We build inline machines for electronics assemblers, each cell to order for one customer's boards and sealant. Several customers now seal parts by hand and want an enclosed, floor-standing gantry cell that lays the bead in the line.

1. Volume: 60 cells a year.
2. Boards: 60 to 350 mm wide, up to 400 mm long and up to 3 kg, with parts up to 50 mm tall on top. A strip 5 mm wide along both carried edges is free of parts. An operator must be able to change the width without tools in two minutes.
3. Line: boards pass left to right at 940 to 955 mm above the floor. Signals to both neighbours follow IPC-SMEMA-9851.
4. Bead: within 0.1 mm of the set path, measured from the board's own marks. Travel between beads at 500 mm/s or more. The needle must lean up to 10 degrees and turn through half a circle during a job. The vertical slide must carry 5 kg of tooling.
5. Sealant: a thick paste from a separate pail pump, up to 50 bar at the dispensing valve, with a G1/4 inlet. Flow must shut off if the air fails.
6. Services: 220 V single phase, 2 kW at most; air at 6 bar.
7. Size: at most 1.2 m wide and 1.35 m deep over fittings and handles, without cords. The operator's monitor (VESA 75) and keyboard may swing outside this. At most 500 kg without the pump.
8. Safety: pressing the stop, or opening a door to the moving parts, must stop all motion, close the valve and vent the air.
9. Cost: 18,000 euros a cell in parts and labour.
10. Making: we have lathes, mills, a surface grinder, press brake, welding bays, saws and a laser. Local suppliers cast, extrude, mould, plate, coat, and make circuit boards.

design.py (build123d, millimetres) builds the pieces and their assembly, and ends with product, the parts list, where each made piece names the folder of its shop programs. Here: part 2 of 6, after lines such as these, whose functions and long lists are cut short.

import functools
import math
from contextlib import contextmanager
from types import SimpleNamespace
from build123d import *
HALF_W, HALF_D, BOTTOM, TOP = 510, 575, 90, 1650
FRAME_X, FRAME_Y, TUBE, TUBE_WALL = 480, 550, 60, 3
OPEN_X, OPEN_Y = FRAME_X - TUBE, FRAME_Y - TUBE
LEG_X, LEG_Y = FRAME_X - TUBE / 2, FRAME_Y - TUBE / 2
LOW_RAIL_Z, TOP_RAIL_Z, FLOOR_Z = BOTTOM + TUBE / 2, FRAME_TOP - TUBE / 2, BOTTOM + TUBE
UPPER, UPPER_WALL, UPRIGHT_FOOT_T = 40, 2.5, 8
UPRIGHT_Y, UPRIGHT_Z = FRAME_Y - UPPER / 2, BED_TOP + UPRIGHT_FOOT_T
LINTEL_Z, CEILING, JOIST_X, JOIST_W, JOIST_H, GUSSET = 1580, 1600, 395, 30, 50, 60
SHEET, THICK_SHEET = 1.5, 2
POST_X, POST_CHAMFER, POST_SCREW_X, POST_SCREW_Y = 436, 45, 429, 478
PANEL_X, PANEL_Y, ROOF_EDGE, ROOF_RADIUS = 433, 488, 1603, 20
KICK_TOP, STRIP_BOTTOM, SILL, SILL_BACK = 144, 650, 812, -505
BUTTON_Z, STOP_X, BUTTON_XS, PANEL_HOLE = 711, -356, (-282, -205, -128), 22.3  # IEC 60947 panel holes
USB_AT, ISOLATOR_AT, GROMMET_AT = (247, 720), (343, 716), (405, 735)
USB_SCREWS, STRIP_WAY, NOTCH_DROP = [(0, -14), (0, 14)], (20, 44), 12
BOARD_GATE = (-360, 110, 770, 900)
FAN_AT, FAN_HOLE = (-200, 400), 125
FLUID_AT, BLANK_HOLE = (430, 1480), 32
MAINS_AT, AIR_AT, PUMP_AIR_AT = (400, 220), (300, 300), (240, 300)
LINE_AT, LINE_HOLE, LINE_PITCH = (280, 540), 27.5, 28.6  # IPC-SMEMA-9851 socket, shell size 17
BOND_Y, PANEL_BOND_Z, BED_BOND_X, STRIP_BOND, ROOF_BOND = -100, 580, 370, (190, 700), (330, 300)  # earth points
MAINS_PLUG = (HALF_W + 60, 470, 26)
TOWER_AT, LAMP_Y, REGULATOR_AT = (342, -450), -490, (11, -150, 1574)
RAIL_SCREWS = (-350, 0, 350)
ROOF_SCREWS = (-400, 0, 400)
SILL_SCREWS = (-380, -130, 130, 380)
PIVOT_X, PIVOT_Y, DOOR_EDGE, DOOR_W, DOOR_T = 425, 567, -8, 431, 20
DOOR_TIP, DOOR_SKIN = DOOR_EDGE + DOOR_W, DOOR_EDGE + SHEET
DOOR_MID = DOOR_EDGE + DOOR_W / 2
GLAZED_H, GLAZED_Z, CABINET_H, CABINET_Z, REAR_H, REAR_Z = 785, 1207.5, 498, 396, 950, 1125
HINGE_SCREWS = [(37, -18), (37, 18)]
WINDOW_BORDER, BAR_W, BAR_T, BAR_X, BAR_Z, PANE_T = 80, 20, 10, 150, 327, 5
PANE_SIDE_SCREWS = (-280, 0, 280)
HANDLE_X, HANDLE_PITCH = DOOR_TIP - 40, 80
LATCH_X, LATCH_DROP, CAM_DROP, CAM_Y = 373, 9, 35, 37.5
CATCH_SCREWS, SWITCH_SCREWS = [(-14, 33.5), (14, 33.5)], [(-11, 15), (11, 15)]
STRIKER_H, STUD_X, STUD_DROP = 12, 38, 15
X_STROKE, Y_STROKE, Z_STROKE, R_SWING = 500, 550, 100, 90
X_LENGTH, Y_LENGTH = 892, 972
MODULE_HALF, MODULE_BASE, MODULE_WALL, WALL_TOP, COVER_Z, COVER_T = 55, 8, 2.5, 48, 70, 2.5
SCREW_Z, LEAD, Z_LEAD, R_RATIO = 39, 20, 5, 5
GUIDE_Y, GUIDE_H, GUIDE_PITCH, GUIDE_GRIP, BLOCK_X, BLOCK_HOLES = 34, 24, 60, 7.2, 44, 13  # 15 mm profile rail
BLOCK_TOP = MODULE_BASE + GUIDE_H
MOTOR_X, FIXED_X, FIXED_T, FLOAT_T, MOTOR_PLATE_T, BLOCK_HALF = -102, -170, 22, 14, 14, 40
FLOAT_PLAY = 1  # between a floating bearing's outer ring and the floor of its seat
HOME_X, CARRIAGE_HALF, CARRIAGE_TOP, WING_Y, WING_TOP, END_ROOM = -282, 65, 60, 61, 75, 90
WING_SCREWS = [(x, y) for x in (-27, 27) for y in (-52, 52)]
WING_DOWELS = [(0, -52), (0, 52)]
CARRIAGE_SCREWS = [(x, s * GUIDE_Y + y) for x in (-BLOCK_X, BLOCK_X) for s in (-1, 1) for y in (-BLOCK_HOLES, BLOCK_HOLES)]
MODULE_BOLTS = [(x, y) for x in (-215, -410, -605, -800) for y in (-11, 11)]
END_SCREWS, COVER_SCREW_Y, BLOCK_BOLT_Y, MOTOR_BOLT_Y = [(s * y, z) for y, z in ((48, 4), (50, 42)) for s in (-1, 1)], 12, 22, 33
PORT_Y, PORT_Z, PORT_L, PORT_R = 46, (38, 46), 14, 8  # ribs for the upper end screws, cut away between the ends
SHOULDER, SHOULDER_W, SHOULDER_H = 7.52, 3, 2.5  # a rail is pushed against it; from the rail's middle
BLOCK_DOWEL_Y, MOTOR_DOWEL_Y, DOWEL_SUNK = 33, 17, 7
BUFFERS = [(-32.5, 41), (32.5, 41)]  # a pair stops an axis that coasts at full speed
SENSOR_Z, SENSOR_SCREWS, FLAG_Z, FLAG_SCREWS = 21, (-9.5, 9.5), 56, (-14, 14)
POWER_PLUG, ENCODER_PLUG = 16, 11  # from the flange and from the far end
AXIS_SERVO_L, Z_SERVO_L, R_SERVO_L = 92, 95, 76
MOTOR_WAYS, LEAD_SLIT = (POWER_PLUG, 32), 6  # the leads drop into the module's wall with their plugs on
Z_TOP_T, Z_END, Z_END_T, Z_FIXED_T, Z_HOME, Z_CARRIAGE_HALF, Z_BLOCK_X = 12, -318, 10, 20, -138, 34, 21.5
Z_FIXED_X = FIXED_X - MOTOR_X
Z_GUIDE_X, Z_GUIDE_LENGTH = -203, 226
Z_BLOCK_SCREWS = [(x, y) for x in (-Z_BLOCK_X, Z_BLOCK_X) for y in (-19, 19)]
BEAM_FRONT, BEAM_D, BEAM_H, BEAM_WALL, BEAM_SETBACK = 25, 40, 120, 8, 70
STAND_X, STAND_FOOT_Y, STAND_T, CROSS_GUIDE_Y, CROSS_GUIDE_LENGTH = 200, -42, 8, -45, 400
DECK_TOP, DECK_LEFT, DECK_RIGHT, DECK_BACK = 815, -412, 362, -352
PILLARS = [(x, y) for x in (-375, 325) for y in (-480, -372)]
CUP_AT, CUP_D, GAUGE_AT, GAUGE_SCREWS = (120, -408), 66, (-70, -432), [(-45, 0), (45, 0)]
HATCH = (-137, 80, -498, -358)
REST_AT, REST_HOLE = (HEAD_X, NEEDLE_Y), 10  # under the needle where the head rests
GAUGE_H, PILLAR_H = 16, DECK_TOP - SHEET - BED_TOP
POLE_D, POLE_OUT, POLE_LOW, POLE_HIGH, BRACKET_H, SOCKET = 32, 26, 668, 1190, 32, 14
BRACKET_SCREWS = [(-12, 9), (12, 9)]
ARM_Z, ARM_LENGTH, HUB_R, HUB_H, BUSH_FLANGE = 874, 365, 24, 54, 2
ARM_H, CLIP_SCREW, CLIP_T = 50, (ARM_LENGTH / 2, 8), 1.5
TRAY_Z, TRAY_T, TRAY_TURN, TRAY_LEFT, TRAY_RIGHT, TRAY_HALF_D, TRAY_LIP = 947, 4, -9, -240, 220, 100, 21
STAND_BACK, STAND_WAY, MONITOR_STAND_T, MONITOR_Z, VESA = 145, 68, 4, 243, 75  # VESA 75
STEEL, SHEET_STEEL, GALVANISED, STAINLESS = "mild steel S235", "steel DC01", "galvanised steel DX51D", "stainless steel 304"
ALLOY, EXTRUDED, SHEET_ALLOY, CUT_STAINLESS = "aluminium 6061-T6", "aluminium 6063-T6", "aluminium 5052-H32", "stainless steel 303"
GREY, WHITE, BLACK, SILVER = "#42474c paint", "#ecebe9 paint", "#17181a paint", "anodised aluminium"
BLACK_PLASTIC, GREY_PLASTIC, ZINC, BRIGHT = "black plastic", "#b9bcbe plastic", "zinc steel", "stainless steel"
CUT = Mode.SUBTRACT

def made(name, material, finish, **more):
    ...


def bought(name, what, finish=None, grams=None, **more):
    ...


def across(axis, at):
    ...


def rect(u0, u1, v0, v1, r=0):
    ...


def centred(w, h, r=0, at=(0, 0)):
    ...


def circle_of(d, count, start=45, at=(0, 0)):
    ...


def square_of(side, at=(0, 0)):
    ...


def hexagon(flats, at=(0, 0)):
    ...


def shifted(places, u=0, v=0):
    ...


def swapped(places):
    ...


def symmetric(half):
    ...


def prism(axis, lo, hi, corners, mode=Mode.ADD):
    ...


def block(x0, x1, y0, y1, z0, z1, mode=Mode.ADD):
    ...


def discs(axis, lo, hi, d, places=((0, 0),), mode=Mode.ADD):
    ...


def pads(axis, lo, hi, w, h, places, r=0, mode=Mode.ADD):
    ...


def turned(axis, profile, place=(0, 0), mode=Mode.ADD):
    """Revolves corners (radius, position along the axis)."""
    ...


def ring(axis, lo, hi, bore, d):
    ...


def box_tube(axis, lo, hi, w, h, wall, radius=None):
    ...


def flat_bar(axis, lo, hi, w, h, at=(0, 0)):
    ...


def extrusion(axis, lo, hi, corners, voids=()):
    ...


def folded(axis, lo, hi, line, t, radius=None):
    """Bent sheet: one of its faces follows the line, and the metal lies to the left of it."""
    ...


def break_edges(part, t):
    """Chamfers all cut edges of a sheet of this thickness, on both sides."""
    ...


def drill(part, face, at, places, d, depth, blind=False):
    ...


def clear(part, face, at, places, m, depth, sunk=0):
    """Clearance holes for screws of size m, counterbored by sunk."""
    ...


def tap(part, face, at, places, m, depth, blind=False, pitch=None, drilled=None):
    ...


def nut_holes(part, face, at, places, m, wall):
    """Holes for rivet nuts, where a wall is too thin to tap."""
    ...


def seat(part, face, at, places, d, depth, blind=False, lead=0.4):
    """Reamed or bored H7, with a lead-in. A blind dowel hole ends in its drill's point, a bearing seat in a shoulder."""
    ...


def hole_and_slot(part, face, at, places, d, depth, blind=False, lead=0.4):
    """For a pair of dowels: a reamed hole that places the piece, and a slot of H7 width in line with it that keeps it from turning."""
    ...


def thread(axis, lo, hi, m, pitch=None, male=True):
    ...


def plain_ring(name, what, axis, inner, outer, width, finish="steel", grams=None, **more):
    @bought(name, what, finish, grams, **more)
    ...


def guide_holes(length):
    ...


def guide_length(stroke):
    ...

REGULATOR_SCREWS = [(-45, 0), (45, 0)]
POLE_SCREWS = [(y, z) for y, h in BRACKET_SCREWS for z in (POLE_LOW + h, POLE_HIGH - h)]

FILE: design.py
def side_panel(hand):
    """The outer face is x = 0. The top flange reaches over the lintel; the bottom steps in and lies on the base rail."""
    low, high, reach, lip = KICK_TOP, CEILING + SHEET, LEG_X - 12 - HALF_W, hand * (FRAME_X + SHEET - HALF_W)
    with BuildPart() as p:
        folded("y", 12 - POST_SCREW_Y, POST_SCREW_Y - 12, [(lip, LOW_RAIL_Z - 15), (lip, low), (0, low), (0, high), (hand * reach, high)][::hand], SHEET)
        folded("z", low + 5, high - 5, [(-20 * hand, -PANEL_Y), (0, -PANEL_Y), (0, PANEL_Y), (-20 * hand, PANEL_Y)][::hand], SHEET)
        prism("x", -SHEET, SHEET, rect(*BOARD_GATE, 8), CUT)
        pads("x", -SHEET, SHEET, FAN_HOLE, FAN_HOLE, [FAN_AT], mode=CUT)
        discs("x", -SHEET, SHEET, LINE_HOLE, [LINE_AT], CUT)
        if hand > 0:
            discs("x", -SHEET, SHEET, 20.5, [MAINS_AT, AIR_AT, PUMP_AIR_AT, FLUID_AT], CUT)
        else:
            discs("x", -SHEET, SHEET, BLANK_HOLE, [FLUID_AT], CUT)
        outer = "+x" if hand > 0 else "-x"
        nut_holes(p, outer, 0, square_of(LINE_PITCH, LINE_AT), 3, SHEET)
        clear(p, outer, lip, [(y, LOW_RAIL_Z) for y in RAIL_SCREWS], 5, SHEET)
        clear(p, "+z", high, [(hand * (FRAME_X - UPPER / 2 - HALF_W), y) for y in RAIL_SCREWS], 5, SHEET)
        break_edges(p, SHEET)
    return p.part


@made("Left side panel", SHEET_STEEL, WHITE)
def make_left_side_panel():
    return side_panel(-1)


@made("Right side panel", SHEET_STEEL, WHITE)
def make_right_side_panel():
    return side_panel(1)


@made("Roof", SHEET_STEEL, GREY)
def make_roof():
    edge = ROOF_EDGE - TOP
    with BuildPart() as p:
        folded("x", -PANEL_X, PANEL_X, [(HALF_D, edge), (HALF_D, SHEET), (-HALF_D, SHEET), (-HALF_D, edge)], SHEET, ROOF_RADIUS)
        folded("y", -PANEL_Y, PANEL_Y, [(HALF_W, edge), (HALF_W, SHEET), (-HALF_W, SHEET), (-HALF_W, edge)], SHEET, ROOF_RADIUS)
        discs("z", 0, SHEET, 20.5, [TOWER_AT], CUT)
        clear(p, "+z", SHEET, [(s * JOIST_X, y) for s in (-1, 1) for y in ROOF_SCREWS], 5, SHEET)
        break_edges(p, SHEET)
    return p.part


@made("Kick plate", SHEET_STEEL, GREY)
def make_kick_plate():
    high, back = KICK_TOP - BOTTOM, HALF_D - LEG_Y
    with BuildPart() as p:
        folded("x", -PANEL_X, PANEL_X, [(DOOR_T, high), (0, high), (0, -SHEET), (back + 12, -SHEET)], SHEET)
        pads("z", -SHEET, 0, 40, 60, [(s * PANEL_X, DOOR_T + 30) for s in (-1, 1)], mode=CUT)
        clear(p, "-z", -SHEET, [(x, back) for x in RAIL_SCREWS], 5, SHEET)
        break_edges(p, SHEET)
    return p.part


@made("Control strip", SHEET_STEEL, GREY)
def make_control_strip():
    low, t, (w, h) = STRIP_BOTTOM - SILL, THICK_SHEET, STRIP_WAY
    with BuildPart() as p:
        folded("x", -PANEL_X, PANEL_X, [(HALF_D + SILL_BACK, 0), (0, 0), (0, low), (DOOR_T, low)], t)
        pads("z", -t, 0, 30, 60, [(s * PANEL_X, DOOR_T + 30) for s in (-1, 1)], mode=CUT)
        discs("y", 0, t, PANEL_HOLE, shifted([(x, BUTTON_Z) for x in (STOP_X, *BUTTON_XS)] + [ISOLATOR_AT], 0, -SILL), CUT)
        block(-56, 56, 0, 62, -NOTCH_DROP, 0, CUT)  # notch for the catches
        pads("z", -NOTCH_DROP, 0, 2 * 45, 2 * DOOR_T, [(s * PANEL_X, 0) for s in (-1, 1)], mode=CUT)
        pads("y", 0, t, 8, 16, shifted([USB_AT], 0, -SILL), mode=CUT)
        pads("y", 0, t, w, h, shifted([GROMMET_AT], 0, -SILL), w / 2, CUT)
        with BuildSketch(across("y", t)):  # knock-out for a console on the left
            with Locations((-GROMMET_AT[0], GROMMET_AT[1] - SILL)):
                SlotOverall(h, w, rotation=90)
                SlotOverall(h - 2 * t, w - 2 * t, rotation=90, mode=CUT)
                Rectangle(w, t, mode=CUT)
        extrude(amount=t, mode=CUT)
        clear(p, "-y", 0, shifted(USB_SCREWS, USB_AT[0], USB_AT[1] - SILL), 3, t)
        clear(p, "+z", 0, [(x, HALF_D - UPRIGHT_Y) for x in SILL_SCREWS], 4, t)
        break_edges(p, t)
    return p.part


@made("Strip ledge", SHEET_STEEL, GREY)
def make_strip_ledge():  # the floor of the strip's three notches
    with BuildPart() as p:
        prism("z", -THICK_SHEET, 0, rect(-PANEL_X, PANEL_X, THICK_SHEET, HALF_D - FRAME_Y - THICK_SHEET))
    return p.part


HATCH_SCREWS = shifted(GAUGE_SCREWS, *GAUGE_AT)


@made("Deck skin", STAINLESS, BRIGHT)
def make_deck_skin():
    with BuildPart() as p:
        folded("x", DECK_LEFT, DECK_RIGHT, [(DECK_BACK, 0), (SILL_BACK + 1, 0), (SILL_BACK + 1, -20)], SHEET)
        discs("z", -SHEET, 0, CUP_D, [CUP_AT], CUT)
        discs("z", -SHEET, 0, REST_HOLE, [REST_AT], CUT)
        pads("z", -SHEET, 0, 72, 60, [GAUGE_AT], 4, CUT)
        pads("z", -SHEET, 0, 80, 30, [(s * 258, DECK_BACK) for s in (-1, 1)], 2, CUT)
        clear(p, "+z", 0, PILLARS + HATCH_SCREWS, 4, SHEET)
    return p.part


@made("Gauge hatch", STAINLESS, BRIGHT)
def make_gauge_hatch():
    with BuildPart() as p:
        prism("z", 0, 1, shifted(rect(*HATCH, 3), -GAUGE_AT[0], -GAUGE_AT[1]))
        pads("z", 0, 1, 62, 20, [(0, 0)], 4, CUT)
        pads("z", 0, 1, 20, 50, [(0, 0)], 4, CUT)
        discs("z", 0, 1, REST_HOLE, shifted([REST_AT], -GAUGE_AT[0], -GAUGE_AT[1]), CUT)
        clear(p, "+z", 1, GAUGE_SCREWS, 4, 1)
    return p.part


@bought("Needle gauge", "cross-beam needle calibration sensor 24 V, one output for each beam", GREY_PLASTIC, 120)
def make_needle_gauge():
    with BuildPart() as p:
        prism("z", -GAUGE_H, 0, centred(104, 64, 5))
        for w, h in ((60, 18), (18, 48)):  # the four eyes stand up through the hatch
            pads("z", 0, 7, w, h, [(0, 0)], 4)
        discs("z", -GAUGE_H, 7, 28, mode=CUT)
        clear(p, "+z", 0, GAUGE_SCREWS, 4, GAUGE_H)
    return p.part


@bought("Purge cup", "disposable PP cup 100 ml", BLACK_PLASTIC, 6, material="PP")
def make_purge_cup():
    r = CUP_D / 2
    with BuildPart() as p:
        turned("z", [(0, -40), (r - 6, -40), (r - 0.3, 0), (r + 2, 0), (r + 2, 1), (r - 1.3, 1), (r - 7, -39), (0, -39)])
    return p.part


def pillar(high):
    with BuildPart() as p:
        prism("z", 0, high, hexagon(8))
        discs("z", -8, 0, 4)
        thread("z", 0, -8, 4)
        tap(p, "+z", high, [(0, 0)], 4, 10)
    return p.part


@bought("Deck pillar", f"hexagon spacer M4 x {PILLAR_H}, male and female", ZINC, 55, material="steel")
def make_deck_pillar():
    return pillar(PILLAR_H)


@bought("Gauge pillar", f"hexagon spacer M4 x {PILLAR_H - GAUGE_H}, male and female", ZINC, 47, material="steel")
def make_gauge_pillar():  # the needle gauge takes its height from the bed, and props the middle of the deck
    return pillar(PILLAR_H - GAUGE_H)


# ================================================================ doors
def door_pan(height, lap=0):
    """lap turns the free edge out behind the other door of the pair."""
    back, relief = DOOR_EDGE + DOOR_T, 2 * SHEET + 1
    tip = [(DOOR_TIP, back + 0.8), (DOOR_TIP + lap, back + 0.8)] if lap else [(DOOR_TIP, back)]
    folded("z", relief - height / 2, height / 2 - relief, [(DOOR_EDGE, back), (DOOR_EDGE, DOOR_EDGE), (DOOR_TIP, DOOR_EDGE), *tip], SHEET)
    folded("x", DOOR_EDGE + relief, DOOR_TIP - relief, [(back, height / 2), (DOOR_EDGE, height / 2), (DOOR_EDGE, -height / 2), (back, -height / 2)], SHEET)


HANDLE_SCREWS = [(HANDLE_X, s * HANDLE_PITCH / 2) for s in (-1, 1)]
PANE_SCREWS = [(s * BAR_X, z) for s in (-1, 1) for z in PANE_SIDE_SCREWS] + [(0, -BAR_Z), (0, BAR_Z)]
PULL_HOLE, LATCH_HOLE = (36, 98), (22, 102)


@made("Glazed door", SHEET_STEEL, GREY)
def make_glazed_door():
    with BuildPart() as p:
        door_pan(GLAZED_H)
        pads("y", DOOR_EDGE, DOOR_SKIN, DOOR_W - 2 * WINDOW_BORDER, GLAZED_H - 2 * WINDOW_BORDER, [(DOOR_MID, 0)], 10, CUT)
        clear(p, "-y", DOOR_EDGE, HANDLE_SCREWS, 5, SHEET)
        break_edges(p, SHEET)
    return p.part


@made("Window stile", STEEL, GREY)
def make_window_stile():
    with BuildPart() as p:
        box_tube("z", BAR_W / 2 - BAR_Z, BAR_Z - BAR_W / 2, BAR_W, BAR_T, SHEET, 2)
        nut_holes(p, "+y", BAR_T / 2, [(0, z) for z in PANE_SIDE_SCREWS], 3, SHEET)
    return p.part


@made("Door bar", STEEL, GREY)
def make_door_bar():
    with BuildPart() as p:
        box_tube("x", 8 - DOOR_W / 2, DOOR_W / 2 - 8, BAR_T, BAR_W, SHEET, 2)
        nut_holes(p, "+y", BAR_T / 2, [(0, 0)], 3, SHEET)
    return p.part


@made("Pane", "PC", "clear")
def make_pane():
    with BuildPart() as p:
        prism("y", 0, PANE_T, centred(2 * BAR_X + BAR_W, 2 * BAR_Z + BAR_W, 6))
        drill(p, "+y", PANE_T, PANE_SCREWS, 4, PANE_T)
    return p.part


@made("Pull door", SHEET_STEEL, GREY)
def make_pull_door():
    with BuildPart() as p:
        door_pan(CABINET_H, lap=15)  # the locked door holds this one shut
        pads("y", DOOR_EDGE, DOOR_SKIN, *PULL_HOLE, [(LATCH_X, -LATCH_DROP)], mode=CUT)
        break_edges(p, SHEET)
    return p.part


@made("Latch door", SHEET_STEEL, GREY)
def make_latch_door():
    with BuildPart() as p:
        door_pan(CABINET_H)
        pads("y", DOOR_EDGE, DOOR_SKIN, *LATCH_HOLE, [(LATCH_X, LATCH_DROP)], mode=CUT)
        break_edges(p, SHEET)
    return p.part


@made("Rear door", SHEET_STEEL, GREY)
def make_rear_door():
    with BuildPart() as p:
        door_pan(REAR_H)
        pads("y", DOOR_EDGE, DOOR_SKIN, *PULL_HOLE, [(LATCH_X, 0)], mode=CUT)
        break_edges(p, SHEET)
    return p.part


HINGE = "concealed cabinet hinge 56 mm, steel, one leaf to weld"


@bought("Hinge frame leaf", HINGE, ZINC, 70, material=STEEL)
def make_hinge_frame_leaf():
    with BuildPart() as p:
        prism("z", -15, 15, [(5, 20), (5, 17), (16, 17), (16, 1.5), (0, 1.5), (0, -1.5), (19, -1.5, 3), (19, 20, 3)])
        block(5, 8, 20, 48, -28, 28)
        discs("z", -15, 15, 8)
        discs("z", -15, 15, 5.1, mode=CUT)
        clear(p, "+x", 8, HINGE_SCREWS, 5, 3)
    return p.part


@bought("Hinge door leaf", HINGE, "steel", 50, material=STEEL)
def make_hinge_door_leaf():
    with BuildPart() as p:
        block(-4, 28, DOOR_SKIN, DOOR_SKIN + 2, -28, 28)
        turned("z", [(0, -28), (5, -28), (5, -15.05), (2.5, -15.05), (2.5, 15.05), (5, 15.05), (5, 28), (0, 28)])
    return p.part


@bought("Bow handle", "bow handle, 80 mm centres, M5 inserts", BLACK_PLASTIC, 35, material="PA6-GF30")
def make_bow_handle():
    h = HANDLE_PITCH / 2
    with BuildPart() as p:
        prism("x", -9, 9, [(0, h + 9), (-38, h + 2, 9), (-38, -h - 2, 9), (0, -h - 9), (0, 7 - h), (-28, 9 - h, 5), (-28, h - 9, 5), (0, h - 7)])
        tap(p, "+y", 0, [(0, -h), (0, h)], 5, 10)
    return p.part


def snap_body(w, h, depth, panel):
    """The back of a fitting that snaps into a panel's cut-out of w x h: a barb at the top and at the bottom."""
    edge = h / 2 - 0.1
    half = [(edge, 0), (edge, panel + 0.05), (edge + 0.6, panel + 0.05), (edge, panel + 4), (edge, depth)]
    prism("x", 0.1 - w / 2, w / 2 - 0.1, swapped(symmetric(half)))


@bought("Flush pull", "snap-in flush pull 44 x 108", "#cfcfca plastic", 22, material="ABS")
def make_flush_pull():
    with BuildPart() as p:
        prism("y", -2.5, 0, centred(44, 108, 4))
        snap_body(*PULL_HOLE, 16, SHEET)
        prism("y", -2.5, 14, centred(31, 93, 4), CUT)
    return p.part


LATCH = "snap-in flush latch 28 x 116 with key barrel and cam"


@bought("Latch housing", LATCH, "chrome", 110, material="ABS")
def make_latch_housing():
    with BuildPart() as p:
        pads("y", -4, 0, 28, 122, [(0, 0)], 14)
        snap_body(*LATCH_HOLE, 18, SHEET)
        pads("y", -6, -4, 18, 68, [(0, 17)], 8)
        turned("y", [(0, -4), (8.05, -4), (8.05, 4), (5.05, 4), (5.05, 18), (0, 18)], (0, -CAM_DROP), CUT)
    return p.part


@bought("Latch barrel", LATCH, "chrome", 25, material="zinc")
def make_latch_barrel():
    end = CAM_Y - DOOR_EDGE
    with BuildPart() as p:
        turned("y", [(0, -5), (8, -5), (8, 3.95), (5, 3.95), (5, 18.05), (7, 18.05), (7, end), (0, end)])
        prism("y", end, end + 2.8, centred(8, 8))
        block(-1, 1, -5, 0, -4, 4, CUT)
        tap(p, "+y", end + 2.8, [(0, 0)], 5, 12)
    return p.part


@made("Latch cam", STEEL, ZINC)
def make_latch_cam():
    with BuildPart() as p:
        prism("y", 0, 3, rect(-45, 10, -10, 10, 6))
        prism("y", 0, 3, centred(8.2, 8.2), CUT)
    return p.part


@bought("Magnetic catch", "magnetic door catch 40 N", BRIGHT, 45)
def make_magnetic_catch():
    with BuildPart() as p:
        block(-22, 22, 0, 24, 0, 13)
        prism("z", 0, 2, rect(-22, 22, 20, 40, 2))
        clear(p, "+z", 2, CATCH_SCREWS, 4, 2)
    return p.part


@made("Door striker", STEEL, GREY)
def make_door_striker():  # what a door switch senses or a magnet pulls
    with BuildPart() as p:
        flat_bar("y", 0, DOOR_T - SHEET, 30, STRIKER_H)
    return p.part


def weld_stud(name, length):
    @bought(name, f"weld stud M5 x {length}", ZINC, material=STEEL)
    def make_weld_stud():
        with BuildPart() as p:
            turned("z", [(0, 0), (4.5, 0), (4.5, 1), (2.5, 1), (2.5, length), (0, length)])
            thread("z", 1, length, 5)
        return p.part

    return make_weld_stud


make_door_earth_stud = weld_stud("Door earth stud", 10)
make_bonding_stud = weld_stud("Bonding stud", 12)  # takes two lugs
BONDS = {  # face, its coordinate, place on it
    **{("base", s): ("-x" if s > 0 else "+x", s * OPEN_X, (BOND_Y, TOP_RAIL_Z)) for s in (-1, 1)},
    **{("panel", s): ("-x" if s > 0 else "+x", s * (HALF_W - SHEET), (BOND_Y, PANEL_BOND_Z)) for s in (-1, 1)},
    "strip": ("+y", THICK_SHEET - HALF_D, STRIP_BOND),
    "sill": ("-z", SILL - THICK_SHEET - UPPER, (STRIP_BOND[0], -UPRIGHT_Y)),
    "joist": ("-x", JOIST_X - JOIST_W / 2, (ROOF_BOND[1], CEILING + 15)),
    "roof": ("-z", TOP, ROOF_BOND),
}


@bought("Door switch", "inductive safety switch 24 V, two channels, 8 mm", BLACK_PLASTIC, 50)
def make_door_switch():
    with BuildPart() as p:
        prism("z", 0, 18, rect(-18, 18, -2, 26, 3))
        clear(p, "+z", 18, SWITCH_SCREWS, 4, 18, sunk=6)
    return p.part


# ================================================================ controls: the panel's face is y = 0
def barrel(depth, m=22, pitch=1):
    discs("y", 0, depth, m)
    thread("y", 0, depth, m, pitch)


@bought("Stop button", "emergency stop button 22 mm, twist release, two NC contacts", "#c3201c plastic", 60)
def make_stop_button():
    with BuildPart() as p:
        turned("y", [(0, -31), (11, -31), (12, -32), (20, -32, 5), (20, -20), (14, -18), (14, -2), (11, -2), (11, 0), (0, 0)])
        barrel(42)
    return p.part


@bought("Stop guard", "guard ring for a 22 mm emergency stop button", "#f0b80f plastic", 25)
def make_stop_guard():
    with BuildPart() as p:
        turned("y", [(11.2, 0), (39, 0), (36, -34), (31, -34), (31, -2), (11.2, -2)])
        prism("x", -40, 40, [(-35, -22), (-12, -14, 5), (-12, 14, 5), (-35, 22)], CUT)
    return p.part


def push_button():
    with BuildPart() as p:
        turned("y", [(0, -4), (11, -4), (11, -2), (12, -2), (12, -4), (15, -4), (16.5, 0), (0, 0)])
        barrel(36)
    return p.part


@bought("Lit button", "illuminated push button 22 mm, green, 24 V", "#35d98a plastic", 35)
def make_lit_button():
    return push_button()


@bought("Plain button", "stainless push button 22 mm", BRIGHT, 35)
def make_plain_button():
    return push_button()


@bought("USB socket", "USB A panel socket with two M3 inserts", "#6b6f73 plastic", 10, material="ABS")
def make_usb_socket():
    with BuildPart() as p:
        pads("y", THICK_SHEET, 10, 12, 38, [(0, 0)], 5)
        block(-5.5, 5.5, 10, 24, -11, 11)
        block(-3.8, 3.8, 0, THICK_SHEET, -7.8, 7.8)
        block(-2.6, 2.6, 0, 9, -6.3, 6.3, CUT)
        tap(p, "-y", THICK_SHEET, USB_SCREWS, 3, 8)
    return p.part


ISOLATOR = "rotary isolator 230 V 20 A, plate 64 x 64, 22 mm centre fixing"


@bought("Isolator", ISOLATOR, "#f0b80f plastic", 110)
def make_isolator():
    with BuildPart() as p:
        prism("y", -8, 0, centred(64, 64, 4))
        pads("y", -8, -3, 4, 3, [(-13, 32), (13, 32)], mode=CUT)
        barrel(50)
        turned("y", [(0, -8), (4.05, -8), (4.05, -3), (6.05, -3), (6.05, 2), (0, 2)], mode=CUT)
    return p.part


@bought("Isolator knob", ISOLATOR, "#b3191a plastic", 25)
def make_isolator_knob():
    with BuildPart() as p:
        turned("y", [(0, -20), (28, -20, 3), (30, -8.05), (4, -8.05), (4, -2.95), (6, -2.95), (6, 1.95), (0, 1.95)])
        turned("y", [(0, -20), (24, -20), (22, -12), (0, -12)], mode=CUT)
        prism("y", -36, -12, symmetric([(5.5, -29, 2), (5.5, 8), (1.5, 16, 1)]))
        discs("y", -12, -8, 6, circle_of(36, 2, 120), CUT)  # padlock holes
        turned("y", [(0, -36), (2.5, -36), (2.5, -34), (2, -34), (1.5, -35.2), (0, -35.2)], mode=CUT)  # sunk screw head
    return p.part


@bought("Grommet", "oval cable grommet 20 x 44", "black rubber", 6, material="rubber EPDM")
def make_grommet():
    with BuildPart() as p:
        pads("y", -2, 0, 25, 49, [(0, 0)], 12.5)
        pads("y", 0, THICK_SHEET, *STRIP_WAY, [(0, 0)], STRIP_WAY[0] / 2)
        pads("y", THICK_SHEET, 4, 21.5, 45.5, [(0, 0)], 10.75)
        pads("y", -2, 4, 16, 40, [(0, 0)], 8, CUT)
    return p.part


def bulkhead(way, inner):
    with BuildPart() as p:
        prism("y", -6, 0, hexagon(26))
        turned("y", [(0, -24), (11, -24, 3), (11, -6), (0, -6)])
        barrel(inner, 20, 1.5)
        discs("y", -24, inner, way, mode=CUT)
    return p.part


@bought("Mains gland", "cable gland M20 with strain relief", BLACK_PLASTIC, 12)
def make_mains_gland():
    return bulkhead(9.5, 10)


@bought("Mains plug", "mains plug IEC 60309, 230 V 16 A, two poles and earth", "#2456a8 plastic", 130)
def make_mains_plug():
    r = MAINS_PLUG[2]
    with BuildPart() as p:
        turned("y", [(0, 0), (11, 0), (13, 22), (r, 50, 8), (r, 85), (21.75, 85), (21.75, 121), (19.5, 121), (19.5, 87), (0, 87)])
        discs("y", 87, 119, 5, circle_of(25, 3, 30)[:2])
        discs("y", 87, 120, 7, [(0, -12.5)])
    return p.part


@bought("Air inlet", "push-in bulkhead union, 8 mm tube", "chrome", 40)
def make_air_inlet():
    return bulkhead(8.2, 14)


@bought("Fluid inlet", "stainless bulkhead hose union M20x1.5, 350 bar", BRIGHT, 80)
def make_fluid_inlet():
    return bulkhead(6, 45)


@bought("Blanking grommet", "closed grommet 32 mm", "black rubber", 6, material="rubber EPDM")
def make_blanking_grommet():
    r = BLANK_HOLE / 2
    with BuildPart() as p:
        turned("y", [(0, -1.5), (r + 0.7, -1.5), (r + 0.7, 0), (r, 0), (r, SHEET), (r + 4, SHEET), (r + 3, SHEET + 3), (0, SHEET + 3)])
    return p.part


@bought("Line socket", "SMEMA socket: circular plastic connector, 14 ways, square flange", BLACK_PLASTIC, 25, material="PA6")
def make_line_socket():
    with BuildPart() as p:
        prism("y", -2.5, 0, centred(36.5, 36.5, 3))
        discs("y", -14, 10, LINE_HOLE - 0.5)
        discs("y", -14, -4, 21, mode=CUT)
        discs("y", -10, -4, 1.6, circle_of(15, 10) + circle_of(6, 4))
        clear(p, "-y", -2.5, square_of(LINE_PITCH), 3, 2.5)
    return p.part


@bought("Filter fan", "snap-in filter fan 120 mm, 24 V 4 W, with finger guard", GREY_PLASTIC, 420, material="ABS")
def make_filter_fan():
    with BuildPart() as p:
        prism("y", -6, 0, centred(148, 148, 5))
        snap_body(FAN_HOLE, FAN_HOLE, 55, SHEET)
        pads("y", -6, -2, 124, 7, [(0, 12 * k) for k in range(-5, 6)], mode=CUT)
        pads("y", -2, 55, 84, 7, [(0, 12 * k) for k in range(-3, 4)], mode=CUT)
    return p.part


# ================================================================ roof fittings
TOWER, TOWER_TIERS, TIER_H = "signal tower 50 mm, 24 V, red, amber and green, on a pole", 132, 43


@bought("Tower base", TOWER, "white plastic", 180)
def make_tower_base():
    with BuildPart() as p:
        turned("z", [(0, -12), (10, -12), (10, 0), (19, 0), (19, 28, 3), (11, 34), (11, 82), (24, 92, 3), (24, TOWER_TIERS), (0, TOWER_TIERS)])
        thread("z", 0, -12, 20, 1.5)
        discs("z", TOWER_TIERS, TOWER_TIERS + 3 * TIER_H, 20)
        turned("z", shifted([(0, 0), (24, 0), (24, 14, 6), (0, 14)], 0, TOWER_TIERS + 3 * TIER_H))
    return p.part


make_green_tier = plain_ring("Green tier", TOWER, "z", 20, 50, TIER_H, "#1f9a3a plastic", 40)
make_amber_tier = plain_ring("Amber tier", TOWER, "z", 20, 50, TIER_H, "#ffc21f plastic", 40)
make_red_tier = plain_ring("Red tier", TOWER, "z", 20, 50, TIER_H, "#dd1c1c plastic", 40)


@bought("Chamber lamp", "LED bar 24 V 8 W, 750 mm", "white plastic", 300)
def make_chamber_lamp():
    with BuildPart() as p:
        prism("x", -375, 375, [(-13, 0), (-13, -18, 10), (13, -18, 10), (13, 0)])
        block(-JOIST_X - 10, JOIST_X + 10, -10, 10, -2, 0)
        clear(p, "-z", -2, [(-JOIST_X, 0), (JOIST_X, 0)], 4, 2)
    return p.part


REGULATOR_HALF, REGULATOR_BACK, REGULATOR_FIXINGS = 66, 22, [(-20, 0), (20, 0)]
FEED_D, FEED_WALL, FEED_START, FEED_R, FEED_ANGLE, FEED_RUN = 14, 2, 39, 42, 34, 210


@made("Regulator bracket", STAINLESS, BRIGHT)
def make_regulator_bracket():
    high = CEILING - REGULATOR_AT[2]
    with BuildPart() as p:
        folded("x", -60, 60, [(REGULATOR_BACK + 3, -24), (REGULATOR_BACK + 3, high), (-14, high)], 3)
        clear(p, "+z", high, REGULATOR_SCREWS, 5, 3)
        clear(p, "-y", REGULATOR_BACK, REGULATOR_FIXINGS, 5, 3)
    return p.part


@bought("Fluid regulator", "stainless mastic regulator, 260 bar in, 5 to 50 bar out, compression outlet 14 mm", BRIGHT, 950)
def make_fluid_regulator():
    with BuildPart() as p:
        prism("x", -30, 30, centred(2 * REGULATOR_BACK, 44, 4))
        discs("x", -REGULATOR_HALF, REGULATOR_HALF, 20)
        for x in (-62, -44, 34, 52):
            prism("x", x, x + 10, hexagon(27))
        turned("y", [(0, -58), (9, -58), (9, -42), (19, -34), (19, -22), (0, -22)])
        discs("x", -REGULATOR_HALF, REGULATOR_HALF, 6, mode=CUT)
        discs("x", REGULATOR_HALF - 14, REGULATOR_HALF, FEED_D, mode=CUT)
        tap(p, "+y", REGULATOR_BACK, REGULATOR_FIXINGS, 5, 10)
    return p.part


@made("Feed tube", STAINLESS, BRIGHT)
def make_feed_tube():
    with BuildPart() as p:
        with BuildLine(Plane.XZ):
            Line((0, 0), (FEED_START, 0))
            bend = JernArc((FEED_START, 0), (1, 0), FEED_R, -FEED_ANGLE)
            PolarLine(bend @ 1, FEED_RUN, -FEED_ANGLE)
        with BuildSketch(Plane.YZ):
            Circle(FEED_D / 2)
            Circle(FEED_D / 2 - FEED_WALL, mode=CUT)
        sweep()
    return p.part


@bought("Hose union", "stainless swivel union, 14 mm compression to 1/4 inch hose, 315 bar", BRIGHT, 43)
def make_hose_union():
    with BuildPart() as p:
        prism("x", -14, 4, hexagon(19))
        discs("x", 4, 20, 14)
        discs("x", -14, 0, FEED_D, mode=CUT)
        discs("x", 0, 20, 5, mode=CUT)
    return p.part


# ================================================================ console
def nose(back, r, high):
    """A block with a flat back at x = back and a round nose about the origin."""
    discs("z", 0, high, 2 * r)
    block(back, 0, -r, r, 0, high)


@made("Pole bracket", ALLOY, SILVER)
def make_pole_bracket():
    with BuildPart() as p:
        nose(-POLE_OUT, 22, BRACKET_H)
        seat(p, "+z", BRACKET_H, [(0, 0)], POLE_D + 0.2, SOCKET, blind=True)
        tap(p, "-x", -POLE_OUT, BRACKET_SCREWS, 6, 13, blind=True)
        tap(p, "+y", 22, [(0, BRACKET_H - SOCKET / 2)], 5, 7)
    return p.part


@made("Pole backing bar", STEEL, ZINC)
def make_pole_backing_bar():
    with BuildPart() as p:
        prism("x", -4, 0, rect(-22, 22, -20, POLE_HIGH - POLE_LOW + 20, 3))
        clear(p, "+x", 0, shifted(POLE_SCREWS, 0, -POLE_LOW), 6, 4)
    return p.part


POLE_WALL, POLE_LENGTH = 3, POLE_HIGH - POLE_LOW - 2 * (BRACKET_H - SOCKET)


@made("Pole", STAINLESS, BRIGHT)
def make_pole():
    with BuildPart() as p:
        ring("z", 0, POLE_LENGTH, POLE_D - 2 * POLE_WALL, POLE_D)
    return p.part


COLLAR_H, COLLAR_SCREW = 14, (20.5, 7)


@bought("Pole collar", "clamping shaft collar 32 mm", "blackened steel", 110)
def make_pole_collar():
    with BuildPart() as p:
        ring("z", 0, COLLAR_H, POLE_D, 50)
        block(-1, 1, 0, 25, 0, COLLAR_H, CUT)
        clear(p, "+x", 20, [COLLAR_SCREW], 4, 20, sunk=14)
        tap(p, "+x", -1, [COLLAR_SCREW], 4, 12)
    return p.part


@bought("Arm bush", "flanged plain bush 32 x 36 x 54", BLACK_PLASTIC, 18, material="acetal (POM)")
def make_arm_bush():
    with BuildPart() as p:
        turned("z", [(16.05, -BUSH_FLANGE), (23, -BUSH_FLANGE), (23, 0), (18, 0), (18, HUB_H), (16.05, HUB_H)])
    return p.part


ARM_GREY = "#8d8c88 paint"


@made("Arm hub", ALLOY, ARM_GREY)
def make_arm_hub():
    with BuildPart() as p:
        nose(-HUB_R - 8, HUB_R, HUB_H)
        seat(p, "+z", HUB_H, [(0, 0)], 36, HUB_H)
    return p.part


@made("Arm tube", ALLOY, ARM_GREY)
def make_arm_tube():
    with BuildPart() as p:
        box_tube("x", HUB_R + 8, ARM_LENGTH - HUB_R - 8, 40, ARM_H, 4, 0)
        tap(p, "-z", -ARM_H / 2, [CLIP_SCREW], 4, 4)  # also the weld's vent
    return p.part


@bought("Cable clip", "screw-on cable clip for two 9 mm cables", BLACK_PLASTIC, 2, material="PA6")
def make_cable_clip():
    with BuildPart() as p:
        block(-4, 4, -14.5, 5, -CLIP_T, 0)
        pads("x", -4, 4, 14.5, 26, [(-14.5, -13)], 5)
        pads("x", -4, 4, 12, 20.5, [(-14.5, -14.5)], 6, CUT)
        clear(p, "+z", 0, [(0, 0)], 4, CLIP_T)
    return p.part


SWIVEL_FLANGE = TRAY_Z - MONITOR_STAND_T - ARM_Z - HUB_H - BUSH_FLANGE
SWIVEL_LENGTH, SWIVEL_SCREWS, SWIVEL_STOP = HUB_H + BUSH_FLANGE + 0.3, circle_of(50, 4), 29


@made("Tray swivel", ALLOY, SILVER)
def make_tray_swivel():
    with BuildPart() as p:
        turned("z", [(0, -SWIVEL_LENGTH), (15, -SWIVEL_LENGTH), (16, 1 - SWIVEL_LENGTH), (16, 0), (35, 0), (35, SWIVEL_FLANGE), (0, SWIVEL_FLANGE)])
        tap(p, "+z", SWIVEL_FLANGE, SWIVEL_SCREWS, 5, SWIVEL_FLANGE)
        seat(p, "+z", SWIVEL_FLANGE, [(SWIVEL_STOP, 0)], 5.975, SWIVEL_FLANGE)  # stop pin
        tap(p, "-z", -SWIVEL_LENGTH, [(0, 0)], 6, 15, blind=True)
    return p.part


@made("Swivel washer", STAINLESS, BRIGHT)
def make_swivel_washer():
    with BuildPart() as p:
        discs("z", -3, 0, 42)
        clear(p, "+z", 0, [(0, 0)], 6, 3)
    return p.part

@made("Monitor stand", STEEL, BLACK)
def make_monitor_stand():
    t = MONITOR_STAND_T
    with BuildPart() as p:
        folded("x", -45, 45, [(-36, -t), (STAND_BACK + t, -t), (STAND_BACK + t, MONITOR_Z + 50)], t, 6)
        pads("y", STAND_BACK, STAND_BACK + t, 40, 18, [(0, STAND_WAY)], 9, CUT)
        pads("y", STAND_BACK, STAND_BACK + t, 20, 70, [(0, STAND_WAY + 35)], 4, CUT)
        clear(p, "+z", 0, SWIVEL_SCREWS, 5, t)
        clear(p, "-y", STAND_BACK, square_of(VESA, (0, MONITOR_Z)), 4, t)
        break_edges(p, t)
    return p.part


@made("Keyboard tray", SHEET_ALLOY, BLACK)
def make_keyboard_tray():
    with BuildPart() as p:
        folded("x", TRAY_LEFT, TRAY_RIGHT, [(-TRAY_HALF_D, TRAY_LIP), (-TRAY_HALF_D, 0), (TRAY_HALF_D, 0), (TRAY_HALF_D, TRAY_LIP)], TRAY_T, 4)
        clear(p, "+z", TRAY_T, SWIVEL_SCREWS, 5, TRAY_T)
        break_edges(p, TRAY_T)
    return p.part


MONITOR = "17 inch monitor 230 V 20 W with USB hub, VESA 75"


@bought("Monitor", MONITOR, BLACK_PLASTIC, 1700)
def make_monitor():
    with BuildPart() as p:
        prism("y", -45, -25, centred(375, 311, 8))
        prism("y", -25, 0, centred(280, 210, 25))
        chamfer(p.faces().sort_by(Axis.Y)[-1].edges(), 12)
        prism("y", -45, -40, centred(340, 272, at=(0, 2)), CUT)
        pads("y", -45.8, -45, 9, 13, [(179, -108 + 17 * k) for k in range(4)], 2)  # menu keys
        discs("y", -45.8, -45, 8, [(178, -145)])  # power key
        tap(p, "+y", 0, square_of(VESA), 4, 10)
    return p.part


@bought("Screen", MONITOR, "#dfe6f7 plastic", 600)
def make_screen():
    with BuildPart() as p:
        prism("y", -43, -40, centred(340, 272, at=(0, 2)))
    return p.part


@bought("Keyboard", "compact USB keyboard", "#6f7074 plastic", 480)
def make_keyboard():
    with BuildPart() as p:
        prism("z", 0, 22, centred(300, 125, 6))
        block(40, 130, -40, 45, 0, 4, CUT)
        pads("z", 22, 30, 15, 15, [(19 * i, 19 * j + 9.5) for i in range(-7, 8) for j in range(-3, 3) if j > -3 or not -4 < i < 3])
        pads("z", 22, 30, 110, 15, [(-9.5, -47.5)])
    return p.part


@bought("Mouse", "USB mouse", BLACK_PLASTIC, 85)
def make_mouse():
    with BuildPart() as p:
        for z, w, d, y in ((0, 29, 53, 0), (12, 31, 56, 0), (27, 25, 43, -5), (36, 9, 16, -10)):
            with BuildSketch(Plane.XY.offset(z)):
                with Locations((0, y)):
                    Ellipse(w, d)
        loft()
        block(-0.4, 0.4, 8, 56, 20, 36, CUT)  # between the keys
        discs("x", -3, 3, 20, [(28, 22)])  # wheel
    return p.part


# ================================================================ guides, servos and screws
GUIDE = "15 mm profile rail guide with sealed ball blocks"
GUIDE_SECTION = [(7.5, 0), (7.5, 4), (5.5, 6), (5.5, 7.5), (7.5, 9.5), (7.5, 12.5)]


def guide_rail(name, length):
    @bought(name, GUIDE, "steel", round(1.25 * length), material="bearing steel 100Cr6")
    def make_guide_rail():
        with BuildPart() as p:
            prism("x", -length / 2, length / 2, symmetric(GUIDE_SECTION))
            clear(p, "+z", 12.5, [(x, 0) for x in guide_holes(length)], 4, 12.5, sunk=12.5 - GUIDE_GRIP)
        return p.part

    return make_guide_rail


make_x_guide = guide_rail("X guide rail", guide_length(X_STROKE))
make_y_guide = guide_rail("Y guide rail", guide_length(Y_STROKE))
make_z_guide = guide_rail("Z guide rail", Z_GUIDE_LENGTH)
make_cross_guide = guide_rail("Cross guide rail", CROSS_GUIDE_LENGTH)


def guide_block(width, hole_y, m):
    with BuildPart() as p:
        block(-20, 20, -16.5, 16.5, 4.5, GUIDE_H - 1)
        block(-12, 12, -width / 2, width / 2, 4.5 if width < 40 else 15, GUIDE_H)
        prism("x", -20, 20, symmetric(shifted(GUIDE_SECTION[:-1], 0.05) + [(7.55, 12.8)]), CUT)
        tap(p, "+z", GUIDE_H, [(0, -hole_y), (0, hole_y)], m, 7)
    return p.part


@bought("Guide block", GUIDE, "steel", 90, material="bearing steel 100Cr6")
def make_guide_block():
    return guide_block(34, BLOCK_HOLES, 4)


@bought("Flanged guide block", GUIDE, "steel", 120, material="bearing steel 100Cr6")
def make_flanged_guide_block():
    return guide_block(47, Z_BLOCK_SCREWS[1][1], 5)


def servo(name, what, side, length, grams, finish, brake=0):
    """Stator, rotor, encoder and, if it has one, the brake. The flange is x = 0; 60 mm frames have a 50 pilot and holes on 70, 40 mm frames 30 and 46."""
    pilot, circle, m, count, shaft, out = (50, 70, 5, 4, 14, 30) if side == 60 else (30, 46, 4, 2, 8, 25)
    half, relief, cap_at = side / 2, circle / 2 / math.sqrt(2) - m, length - 20
    end, quarter = cap_at - brake, [(relief, -half), (relief, -relief, 3), (half, -relief)]
    section = symmetric(quarter + [(c[0], -c[1], *c[2:]) for c in quarter[::-1]])

    @bought(f"{name} stator", what, finish, round((0.55 if brake else 0.75) * grams))
    def make_stator():
        with BuildPart() as p:
            prism("x", 0, 7, centred(side, side, 3))
            prism("x", 7, end, section)
            discs("x", -2.5, 0, pilot - 0.02)
            pads("y", half, half + 10, 13, 16, [(POWER_PLUG, 0)], 2)  # keyed socket
            turned("x", [(0, -2.5), (shaft / 2 + 0.05, -2.5), (shaft / 2 + 0.05, 11.9), (side / 4 + 0.4, 11.9), (side / 4 + 0.4, end - 9.9), (3.05, end - 9.9), (3.05, end), (0, end)], mode=CUT)
            clear(p, "+x", 7, circle_of(circle, count), m, 7)
        return p.part

    @bought(f"{name} rotor", what, "steel", round(0.18 * grams))
    def make_rotor():
        with BuildPart() as p:
            turned("x", [(0, -out), (shaft / 2 - 0.5, -out), (shaft / 2, 0.5 - out), (shaft / 2, 12), (side / 4, 12), (side / 4, end - 10), (3, end - 10), (3, length - 8), (0, length - 8)])
        return p.part

    @bought(f"{name} encoder", what, finish, round(0.07 * grams))
    def make_encoder():
        with BuildPart() as p:
            turned("x", [(0, length - 7), (3.1, length - 7), (3.1, cap_at), (half - 1.5, cap_at), (half - 1.5, length, 3), (0, length)])
            pads("y", half - 5, half + 10, 13, 16, [(length - ENCODER_PLUG, 0)], 2)  # keyed socket
        return p.part

    def make_brake():
        with BuildPart() as p:
            prism("x", end, cap_at, section)
            discs("x", end, cap_at, 6.2, mode=CUT)
        return p.part

    return make_stator, make_rotor, make_encoder, *([bought(f"{name} brake", what, finish, round(0.2 * grams))(make_brake)] if brake else [])


AXIS_SERVO = servo("Axis servo", "AC servo motor 220 V 400 W, 1.27 N m, 3000 rpm, 23 bit encoder", 60, AXIS_SERVO_L, 1200, BLACK)
Z_SERVO = servo("Z servo", "AC servo motor 220 V 200 W, 0.64 N m, 3000 rpm, 23 bit encoder, 24 V spring brake", 60, Z_SERVO_L, 1150, "aluminium", brake=22)
R_SERVO = servo("R servo", "AC servo motor 220 V 100 W, 0.32 N m, 3000 rpm, 23 bit encoder", 40, R_SERVO_L, 450, "aluminium")
NIP = 0.1  # a thrust pair stands this far out of its block, so that the retainer takes up all end play
JOURNAL_END, THREAD_END, SPACER_H, RETAINER_T, COUPLING_AT = 36, 16, 7, 4, 17  # from the outer face of the thrust bearings


def screw_shaft(d, journal, tip, pair, float_at, float_d, float_w):
    """A ball screw with machined ends; x = 0 is the outer face of its thrust bearings."""
    with BuildPart() as p:
        turned("x", [(0, float_at - float_w - 1), (float_d / 2 - 0.5, float_at - float_w - 1), (float_d / 2, float_at - float_w - 0.5), (float_d / 2, float_at),
                     (float_d / 2 + 1.5, float_at), (d / 2, float_at + 2), (d / 2, -pair), (journal / 2, -pair), (journal / 2, THREAD_END), (tip / 2, THREAD_END),
                     (tip / 2, JOURNAL_END - 0.5), (tip / 2 - 0.5, JOURNAL_END), (0, JOURNAL_END)])
        thread("x", THREAD_END, SPACER_H - 3, journal, 1)
    return p.part


def float_x(stroke):
    return HOME_X - stroke - END_ROOM


BALL_SCREW, Z_BALL_SCREW = "ball screw 16 x 20, C5, with wipered flange nut and machined ends", "ball screw 12 x 5, C5, with wipered flange nut and machined ends"
NUT_SCREWS, Z_NUT_SCREWS = [circle_of(38, 8, 0)[k] for k in (0, 1, 3, 4)], circle_of(32, 4)  # DIN 69051 flanges


@bought("X ball screw", BALL_SCREW, "steel", 1050)
def make_x_ball_screw():
    return screw_shaft(16, 12, 10, 16, float_x(X_STROKE) - 5 - FIXED_X, 10, 8)


@bought("Y ball screw", BALL_SCREW, "steel", 1130)
def make_y_ball_screw():
    return screw_shaft(16, 12, 10, 16, float_x(Y_STROKE) - 5 - FIXED_X, 10, 8)


@bought("Z ball screw", Z_BALL_SCREW, "steel", 200)
def make_z_ball_screw():
    return screw_shaft(12, 8, 6, 14, Z_END - Z_FIXED_X, 6, 6)


def ball_nut(d, body, length, flange, flats, thick, holes, m):
    with BuildPart() as p:
        discs("x", -thick, 0, flange)
        block(-thick, 0, -flange, flange, -flats / 2, flats / 2, Mode.INTERSECT)
        discs("x", 0, length, body - 0.04)
        discs("x", -thick, length, d + 0.1, mode=CUT)
        clear(p, "-x", -thick, holes, m, thick)
    return p.part


@bought("Ball nut", BALL_SCREW, "steel", 220)
def make_ball_nut():
    return ball_nut(16, 28, 42, 48, 40, 10, NUT_SCREWS, 5)


@bought("Z ball nut", Z_BALL_SCREW, "steel", 110)
def make_z_ball_nut():
    return ball_nut(12, 24, 24, 40, 30, 8, Z_NUT_SCREWS, 4)


HUB_CLAMPS = [(7, 10.5), (29, 10.5)]


def coupling(small):
    with BuildPart() as p:
        turned("x", [(small / 2, 0), (15, 0), (15, 14), (12, 14), (12, 22), (15, 22), (15, 36), (7, 36), (7, 20), (small / 2, 20)])
        pads("z", -0.5, 0.5, 14, 20, HUB_CLAMPS, mode=CUT)
        clear(p, "+z", 15, HUB_CLAMPS, 3, 15, sunk=12)
        tap(p, "+z", -0.5, HUB_CLAMPS, 3, 8)
    return p.part


@bought("Coupling", "disc coupling 30 x 36, clamp hubs 10 and 14", "aluminium", 55)
def make_coupling():
    return coupling(10)


@bought("Z coupling", "disc coupling 30 x 36, clamp hubs 6 and 14", "aluminium", 58)
def make_z_coupling():
    return coupling(6)


def buffer(name, d, length, grams):
    @bought(name, f"urethane buffer {d} x {length} on an M4 stud", "#d9892b rubber", grams)
    def make_buffer():
        with BuildPart() as p:
            turned("z", [(0, -5), (2, -5), (2, 0), (d / 2, 0), (d / 2, length, 1), (0, length)])
            thread("z", 0, -5, 4)
        return p.part

    return make_buffer


make_buffer, make_z_top_buffer, make_z_end_buffer = buffer("Buffer", 15, 20, 7), buffer("Z top buffer", 8, 12, 3), buffer("Z end buffer", 8, 17, 3)


@bought("Fork sensor", "slotted photoelectric sensor 24 V, L-shaped, with plug", BLACK_PLASTIC, 5)
def make_fork_sensor():
    with BuildPart() as p:
        block(-13, 13, 0, 3.5, -5, 5)
        block(-4, 4, 0, 13, -5, 22)
        block(-4, 4, 4.2, 9.2, 12, 22, CUT)
        clear(p, "+y", 3.5, [(x, 0) for x in SENSOR_SCREWS], 3, 3.5)
    return p.part


@made("Sensor flag", STAINLESS, BRIGHT)
def make_sensor_flag():
    with BuildPart() as p:
        prism("y", 0, SHEET, symmetric([(5, -21, 1), (5, -5, 1), (19, -5, 1), (19, 5, 1)]))
        clear(p, "+y", SHEET, [(x, 0) for x in FLAG_SCREWS], 3, SHEET)
    return p.part


def sensor_places(home, stroke):
    """Both limits, and the home sensor."""
    return home + 6, home - 26, home - stroke - 6


# ================================================================ X and Y modules
def both_sides(places):
    return [(x, s * y) for x, y in places for s in (-1, 1)]


def block_holes(stroke, block_y, motor_y):
    """In the module's floor, under the thrust block, the floating block and the motor plate."""
    return both_sides([(FIXED_X - FIXED_T / 2, block_y), (float_x(stroke) - FLOAT_T / 2, block_y), (MOTOR_X - MOTOR_PLATE_T / 2, motor_y)])


def shoulder(rail_y):
    near, top = rail_y + SHOULDER, MODULE_BASE + SHOULDER_H
    return [(near + SHOULDER_W, MODULE_BASE), (near + SHOULDER_W, top), (near, top), (near, MODULE_BASE)]


def module_body(length, stroke):
    inner, (low, high) = MODULE_HALF - MODULE_WALL, PORT_Z
    grooves = [c for z in (10, 13, 30) for c in ((MODULE_HALF, z - 0.8), (MODULE_HALF - 0.5, z), (MODULE_HALF, z + 0.8))]
    half = [(MODULE_HALF, 0), *grooves, (MODULE_HALF, WALL_TOP, 1), (inner, WALL_TOP, 1), (inner, high), (PORT_Y, high, 1), (PORT_Y, low, 1), (inner, low),
            (inner, MODULE_BASE, 2), *shoulder(GUIDE_Y)]
    with BuildPart() as p:
        extrusion("x", -length, 0, symmetric(half))
        prism("z", low, high, rect(PORT_L - length, -PORT_L, -inner, inner, PORT_R), CUT)
        for x in MOTOR_WAYS:
            block(MOTOR_X + x - LEAD_SLIT / 2, MOTOR_X + x + LEAD_SLIT / 2, inner, MODULE_HALF, SCREW_Z, WALL_TOP, CUT)
        tap(p, "+z", MODULE_BASE, [(HOME_X - stroke / 2 + x, s * GUIDE_Y) for s in (-1, 1) for x in guide_holes(guide_length(stroke))], 4, MODULE_BASE)
        tap(p, "+z", MODULE_BASE, block_holes(stroke, BLOCK_BOLT_Y, MOTOR_BOLT_Y), 5, MODULE_BASE)
        seat(p, "+z", MODULE_BASE, block_holes(stroke, BLOCK_DOWEL_Y, MOTOR_DOWEL_Y), 4, MODULE_BASE)
        clear(p, "+z", MODULE_BASE, MODULE_BOLTS, 6, MODULE_BASE)
        tap(p, "+y", MODULE_HALF, [(x + u, SENSOR_Z) for x in sensor_places(HOME_X, stroke) for u in SENSOR_SCREWS], 3, MODULE_WALL)
        drill(p, "+y", MODULE_HALF, [(MOTOR_X + x, SCREW_Z) for x in MOTOR_WAYS], 10, MODULE_WALL)
        tap(p, "+x", 0, END_SCREWS, 4, 8, blind=True)
        tap(p, "-x", -length, END_SCREWS, 4, 8, blind=True)
    return p.part


@made("X module body", EXTRUDED, SILVER)
def make_x_module_body():
    return module_body(X_LENGTH, X_STROKE)


@made("Y module body", EXTRUDED, SILVER)
def make_y_module_body():
    return module_body(Y_LENGTH, Y_STROKE)


def cover_screws(stroke):
    return [(x, s * COVER_SCREW_Y) for x in (FIXED_X - FIXED_T / 2, float_x(stroke) - FLOAT_T / 2) for s in (-1, 1)]


def module_cover(length, stroke):
    top = COVER_Z + COVER_T
    flutes = [c for y in (34, 7.5, 4.5, 1.5) for c in ((y + 0.8, top), (y, top - 0.5), (y - 0.8, top))]
    with BuildPart() as p:
        extrusion("x", -length, 0, symmetric([(40.5, COVER_Z), (40.5, CARRIAGE_TOP + 2), (43, CARRIAGE_TOP + 2), (43, top, 3), *flutes]))
        clear(p, "+z", top, cover_screws(stroke), 4, COVER_T)
    return p.part


@made("X module cover", EXTRUDED, SILVER)
def make_x_module_cover():
    return module_cover(X_LENGTH, X_STROKE)


@made("Y module cover", EXTRUDED, SILVER)
def make_y_module_cover():
    return module_cover(Y_LENGTH, Y_STROKE)


@bought("Module grommet", "split cable grommet 6 x 10", "black rubber", material="rubber EPDM")
def make_module_grommet():
    t = MODULE_WALL
    with BuildPart() as p:
        turned("y", [(3.1, -t - 1.2), (5.7, -t - 1.2), (5.7, -t), (5, -t), (5, 0), (6, 0), (6, 1.2), (3.1, 1.2)])
    return p.part


@made("Module end plate", SHEET_ALLOY, SILVER)
def make_module_end_plate():
    with BuildPart() as p:
        prism("x", 0, THICK_SHEET, symmetric([(MODULE_HALF, 0, 1), (MODULE_HALF, CARRIAGE_TOP - 4, 3), (43, COVER_Z + COVER_T, 3)]))
        clear(p, "+x", THICK_SHEET, END_SCREWS, 4, THICK_SHEET)
    return p.part


@made("Carriage", ALLOY, SILVER)
def make_carriage():
    h = CARRIAGE_HALF
    with BuildPart() as p:
        prism("x", -h, h, symmetric([(16, 22), (16, BLOCK_TOP), (51.5, BLOCK_TOP), (51.5, WALL_TOP + 2), (WING_Y, WALL_TOP + 2), (WING_Y, CARRIAGE_TOP)]))
        pads("z", CARRIAGE_TOP, WING_TOP, 72, 17, [(0, s * (WING_Y - 8.5)) for s in (-1, 1)])
        clear(p, "+z", CARRIAGE_TOP, CARRIAGE_SCREWS, 4, CARRIAGE_TOP - BLOCK_TOP, sunk=8)
        tap(p, "+z", WING_TOP, WING_SCREWS, 6, 14, blind=True)
        seat(p, "+z", WING_TOP, WING_DOWELS, 5, 8, blind=True)
        drill(p, "-x", -h, [(0, SCREW_Z)], 18, 2 * h)
        seat(p, "-x", -h, [(0, SCREW_Z)], 28, 44, blind=True)
        tap(p, "-x", -h, shifted(NUT_SCREWS, 0, SCREW_Z), 5, 11, blind=True)
        tap(p, "+y", WING_Y, [(x, FLAG_Z) for x in FLAG_SCREWS], 3, 6, blind=True)
    return p.part


def standing_block(part, thick, bolt_y, dowel_y, face=0):
    block(-thick, face, -BLOCK_HALF, BLOCK_HALF, MODULE_BASE, COVER_Z)
    clear(part, "+z", COVER_Z, both_sides([(-thick / 2, bolt_y)]), 5, COVER_Z - MODULE_BASE, sunk=9)
    hole_and_slot(part, "-z", MODULE_BASE, both_sides([(-thick / 2, dowel_y)]), 4, 6, blind=True)


@made("Thrust block", ALLOY, SILVER)
def make_thrust_block():
    with BuildPart() as p:
        standing_block(p, FIXED_T, BLOCK_BOLT_Y, BLOCK_DOWEL_Y, -NIP)
        drill(p, "+x", -NIP, [(0, SCREW_Z)], 22, FIXED_T - NIP)
        seat(p, "+x", -NIP, [(0, SCREW_Z)], 28, 16 - NIP, blind=True)
        tap(p, "+x", -NIP, square_of(26, (0, SCREW_Z)), 4, 9, blind=True)
        tap(p, "-x", -FIXED_T, BUFFERS, 4, 6, blind=True)
        tap(p, "+z", COVER_Z, [(-FIXED_T / 2, s * COVER_SCREW_Y) for s in (-1, 1)], 4, 8.5, blind=True)
    return p.part


@made("Floating block", ALLOY, SILVER)
def make_floating_block():
    with BuildPart() as p:
        standing_block(p, FLOAT_T, BLOCK_BOLT_Y, BLOCK_DOWEL_Y)
        drill(p, "-x", -FLOAT_T, [(0, SCREW_Z)], 22, FLOAT_T)
        seat(p, "-x", -FLOAT_T, [(0, SCREW_Z)], 26, 9 + FLOAT_PLAY, blind=True)
        tap(p, "+x", 0, BUFFERS, 4, 6, blind=True)
        tap(p, "+z", COVER_Z, [(-FLOAT_T / 2, s * COVER_SCREW_Y) for s in (-1, 1)], 4, 8.5, blind=True)
    return p.part


@made("Motor plate", ALLOY, SILVER)
def make_motor_plate():  # 60 mm servo face
    with BuildPart() as p:
        standing_block(p, MOTOR_PLATE_T, MOTOR_BOLT_Y, MOTOR_DOWEL_Y)
        seat(p, "+x", 0, [(0, SCREW_Z)], 50, MOTOR_PLATE_T)
        tap(p, "+x", 0, circle_of(70, 4, at=(0, SCREW_Z)), 5, MOTOR_PLATE_T)
    return p.part


def retainer(pitch, hole):
    with BuildPart() as p:
        prism("x", 0, RETAINER_T, centred(pitch + 13, pitch + 13, 5))
        discs("x", 0, RETAINER_T, hole, mode=CUT)
        clear(p, "+x", RETAINER_T, square_of(pitch), 4, RETAINER_T)
    return p.part


@made("Bearing retainer", STEEL, ZINC)
def make_bearing_retainer():
    return retainer(26, 23)


@made("Z bearing retainer", STEEL, ZINC)
def make_z_bearing_retainer():
    return retainer(22, 18)


@made("Bearing spacer", "steel C45", "blackened steel")
def make_bearing_spacer():
    with BuildPart() as p:
        ring("x", 0, SPACER_H, 12.1, 16.5)
    return p.part


@made("Z bearing spacer", "steel C45", "blackened steel")
def make_z_bearing_spacer():
    with BuildPart() as p:
        ring("x", 0, SPACER_H, 8.1, 12)
    return p.part


# ================================================================ beam
FOOT_T = 14
FOOT_SCREWS, FOOT_DOWELS = (shifted(swapped(q), 0, -BEAM_SETBACK) for q in (WING_SCREWS, WING_DOWELS))
FOLLOWER_BLOCKS = (-BLOCK_X, 20)
FOLLOWER_SCREWS = [(x, y) for x in (-BLOCK_HOLES, BLOCK_HOLES) for y in FOLLOWER_BLOCKS]
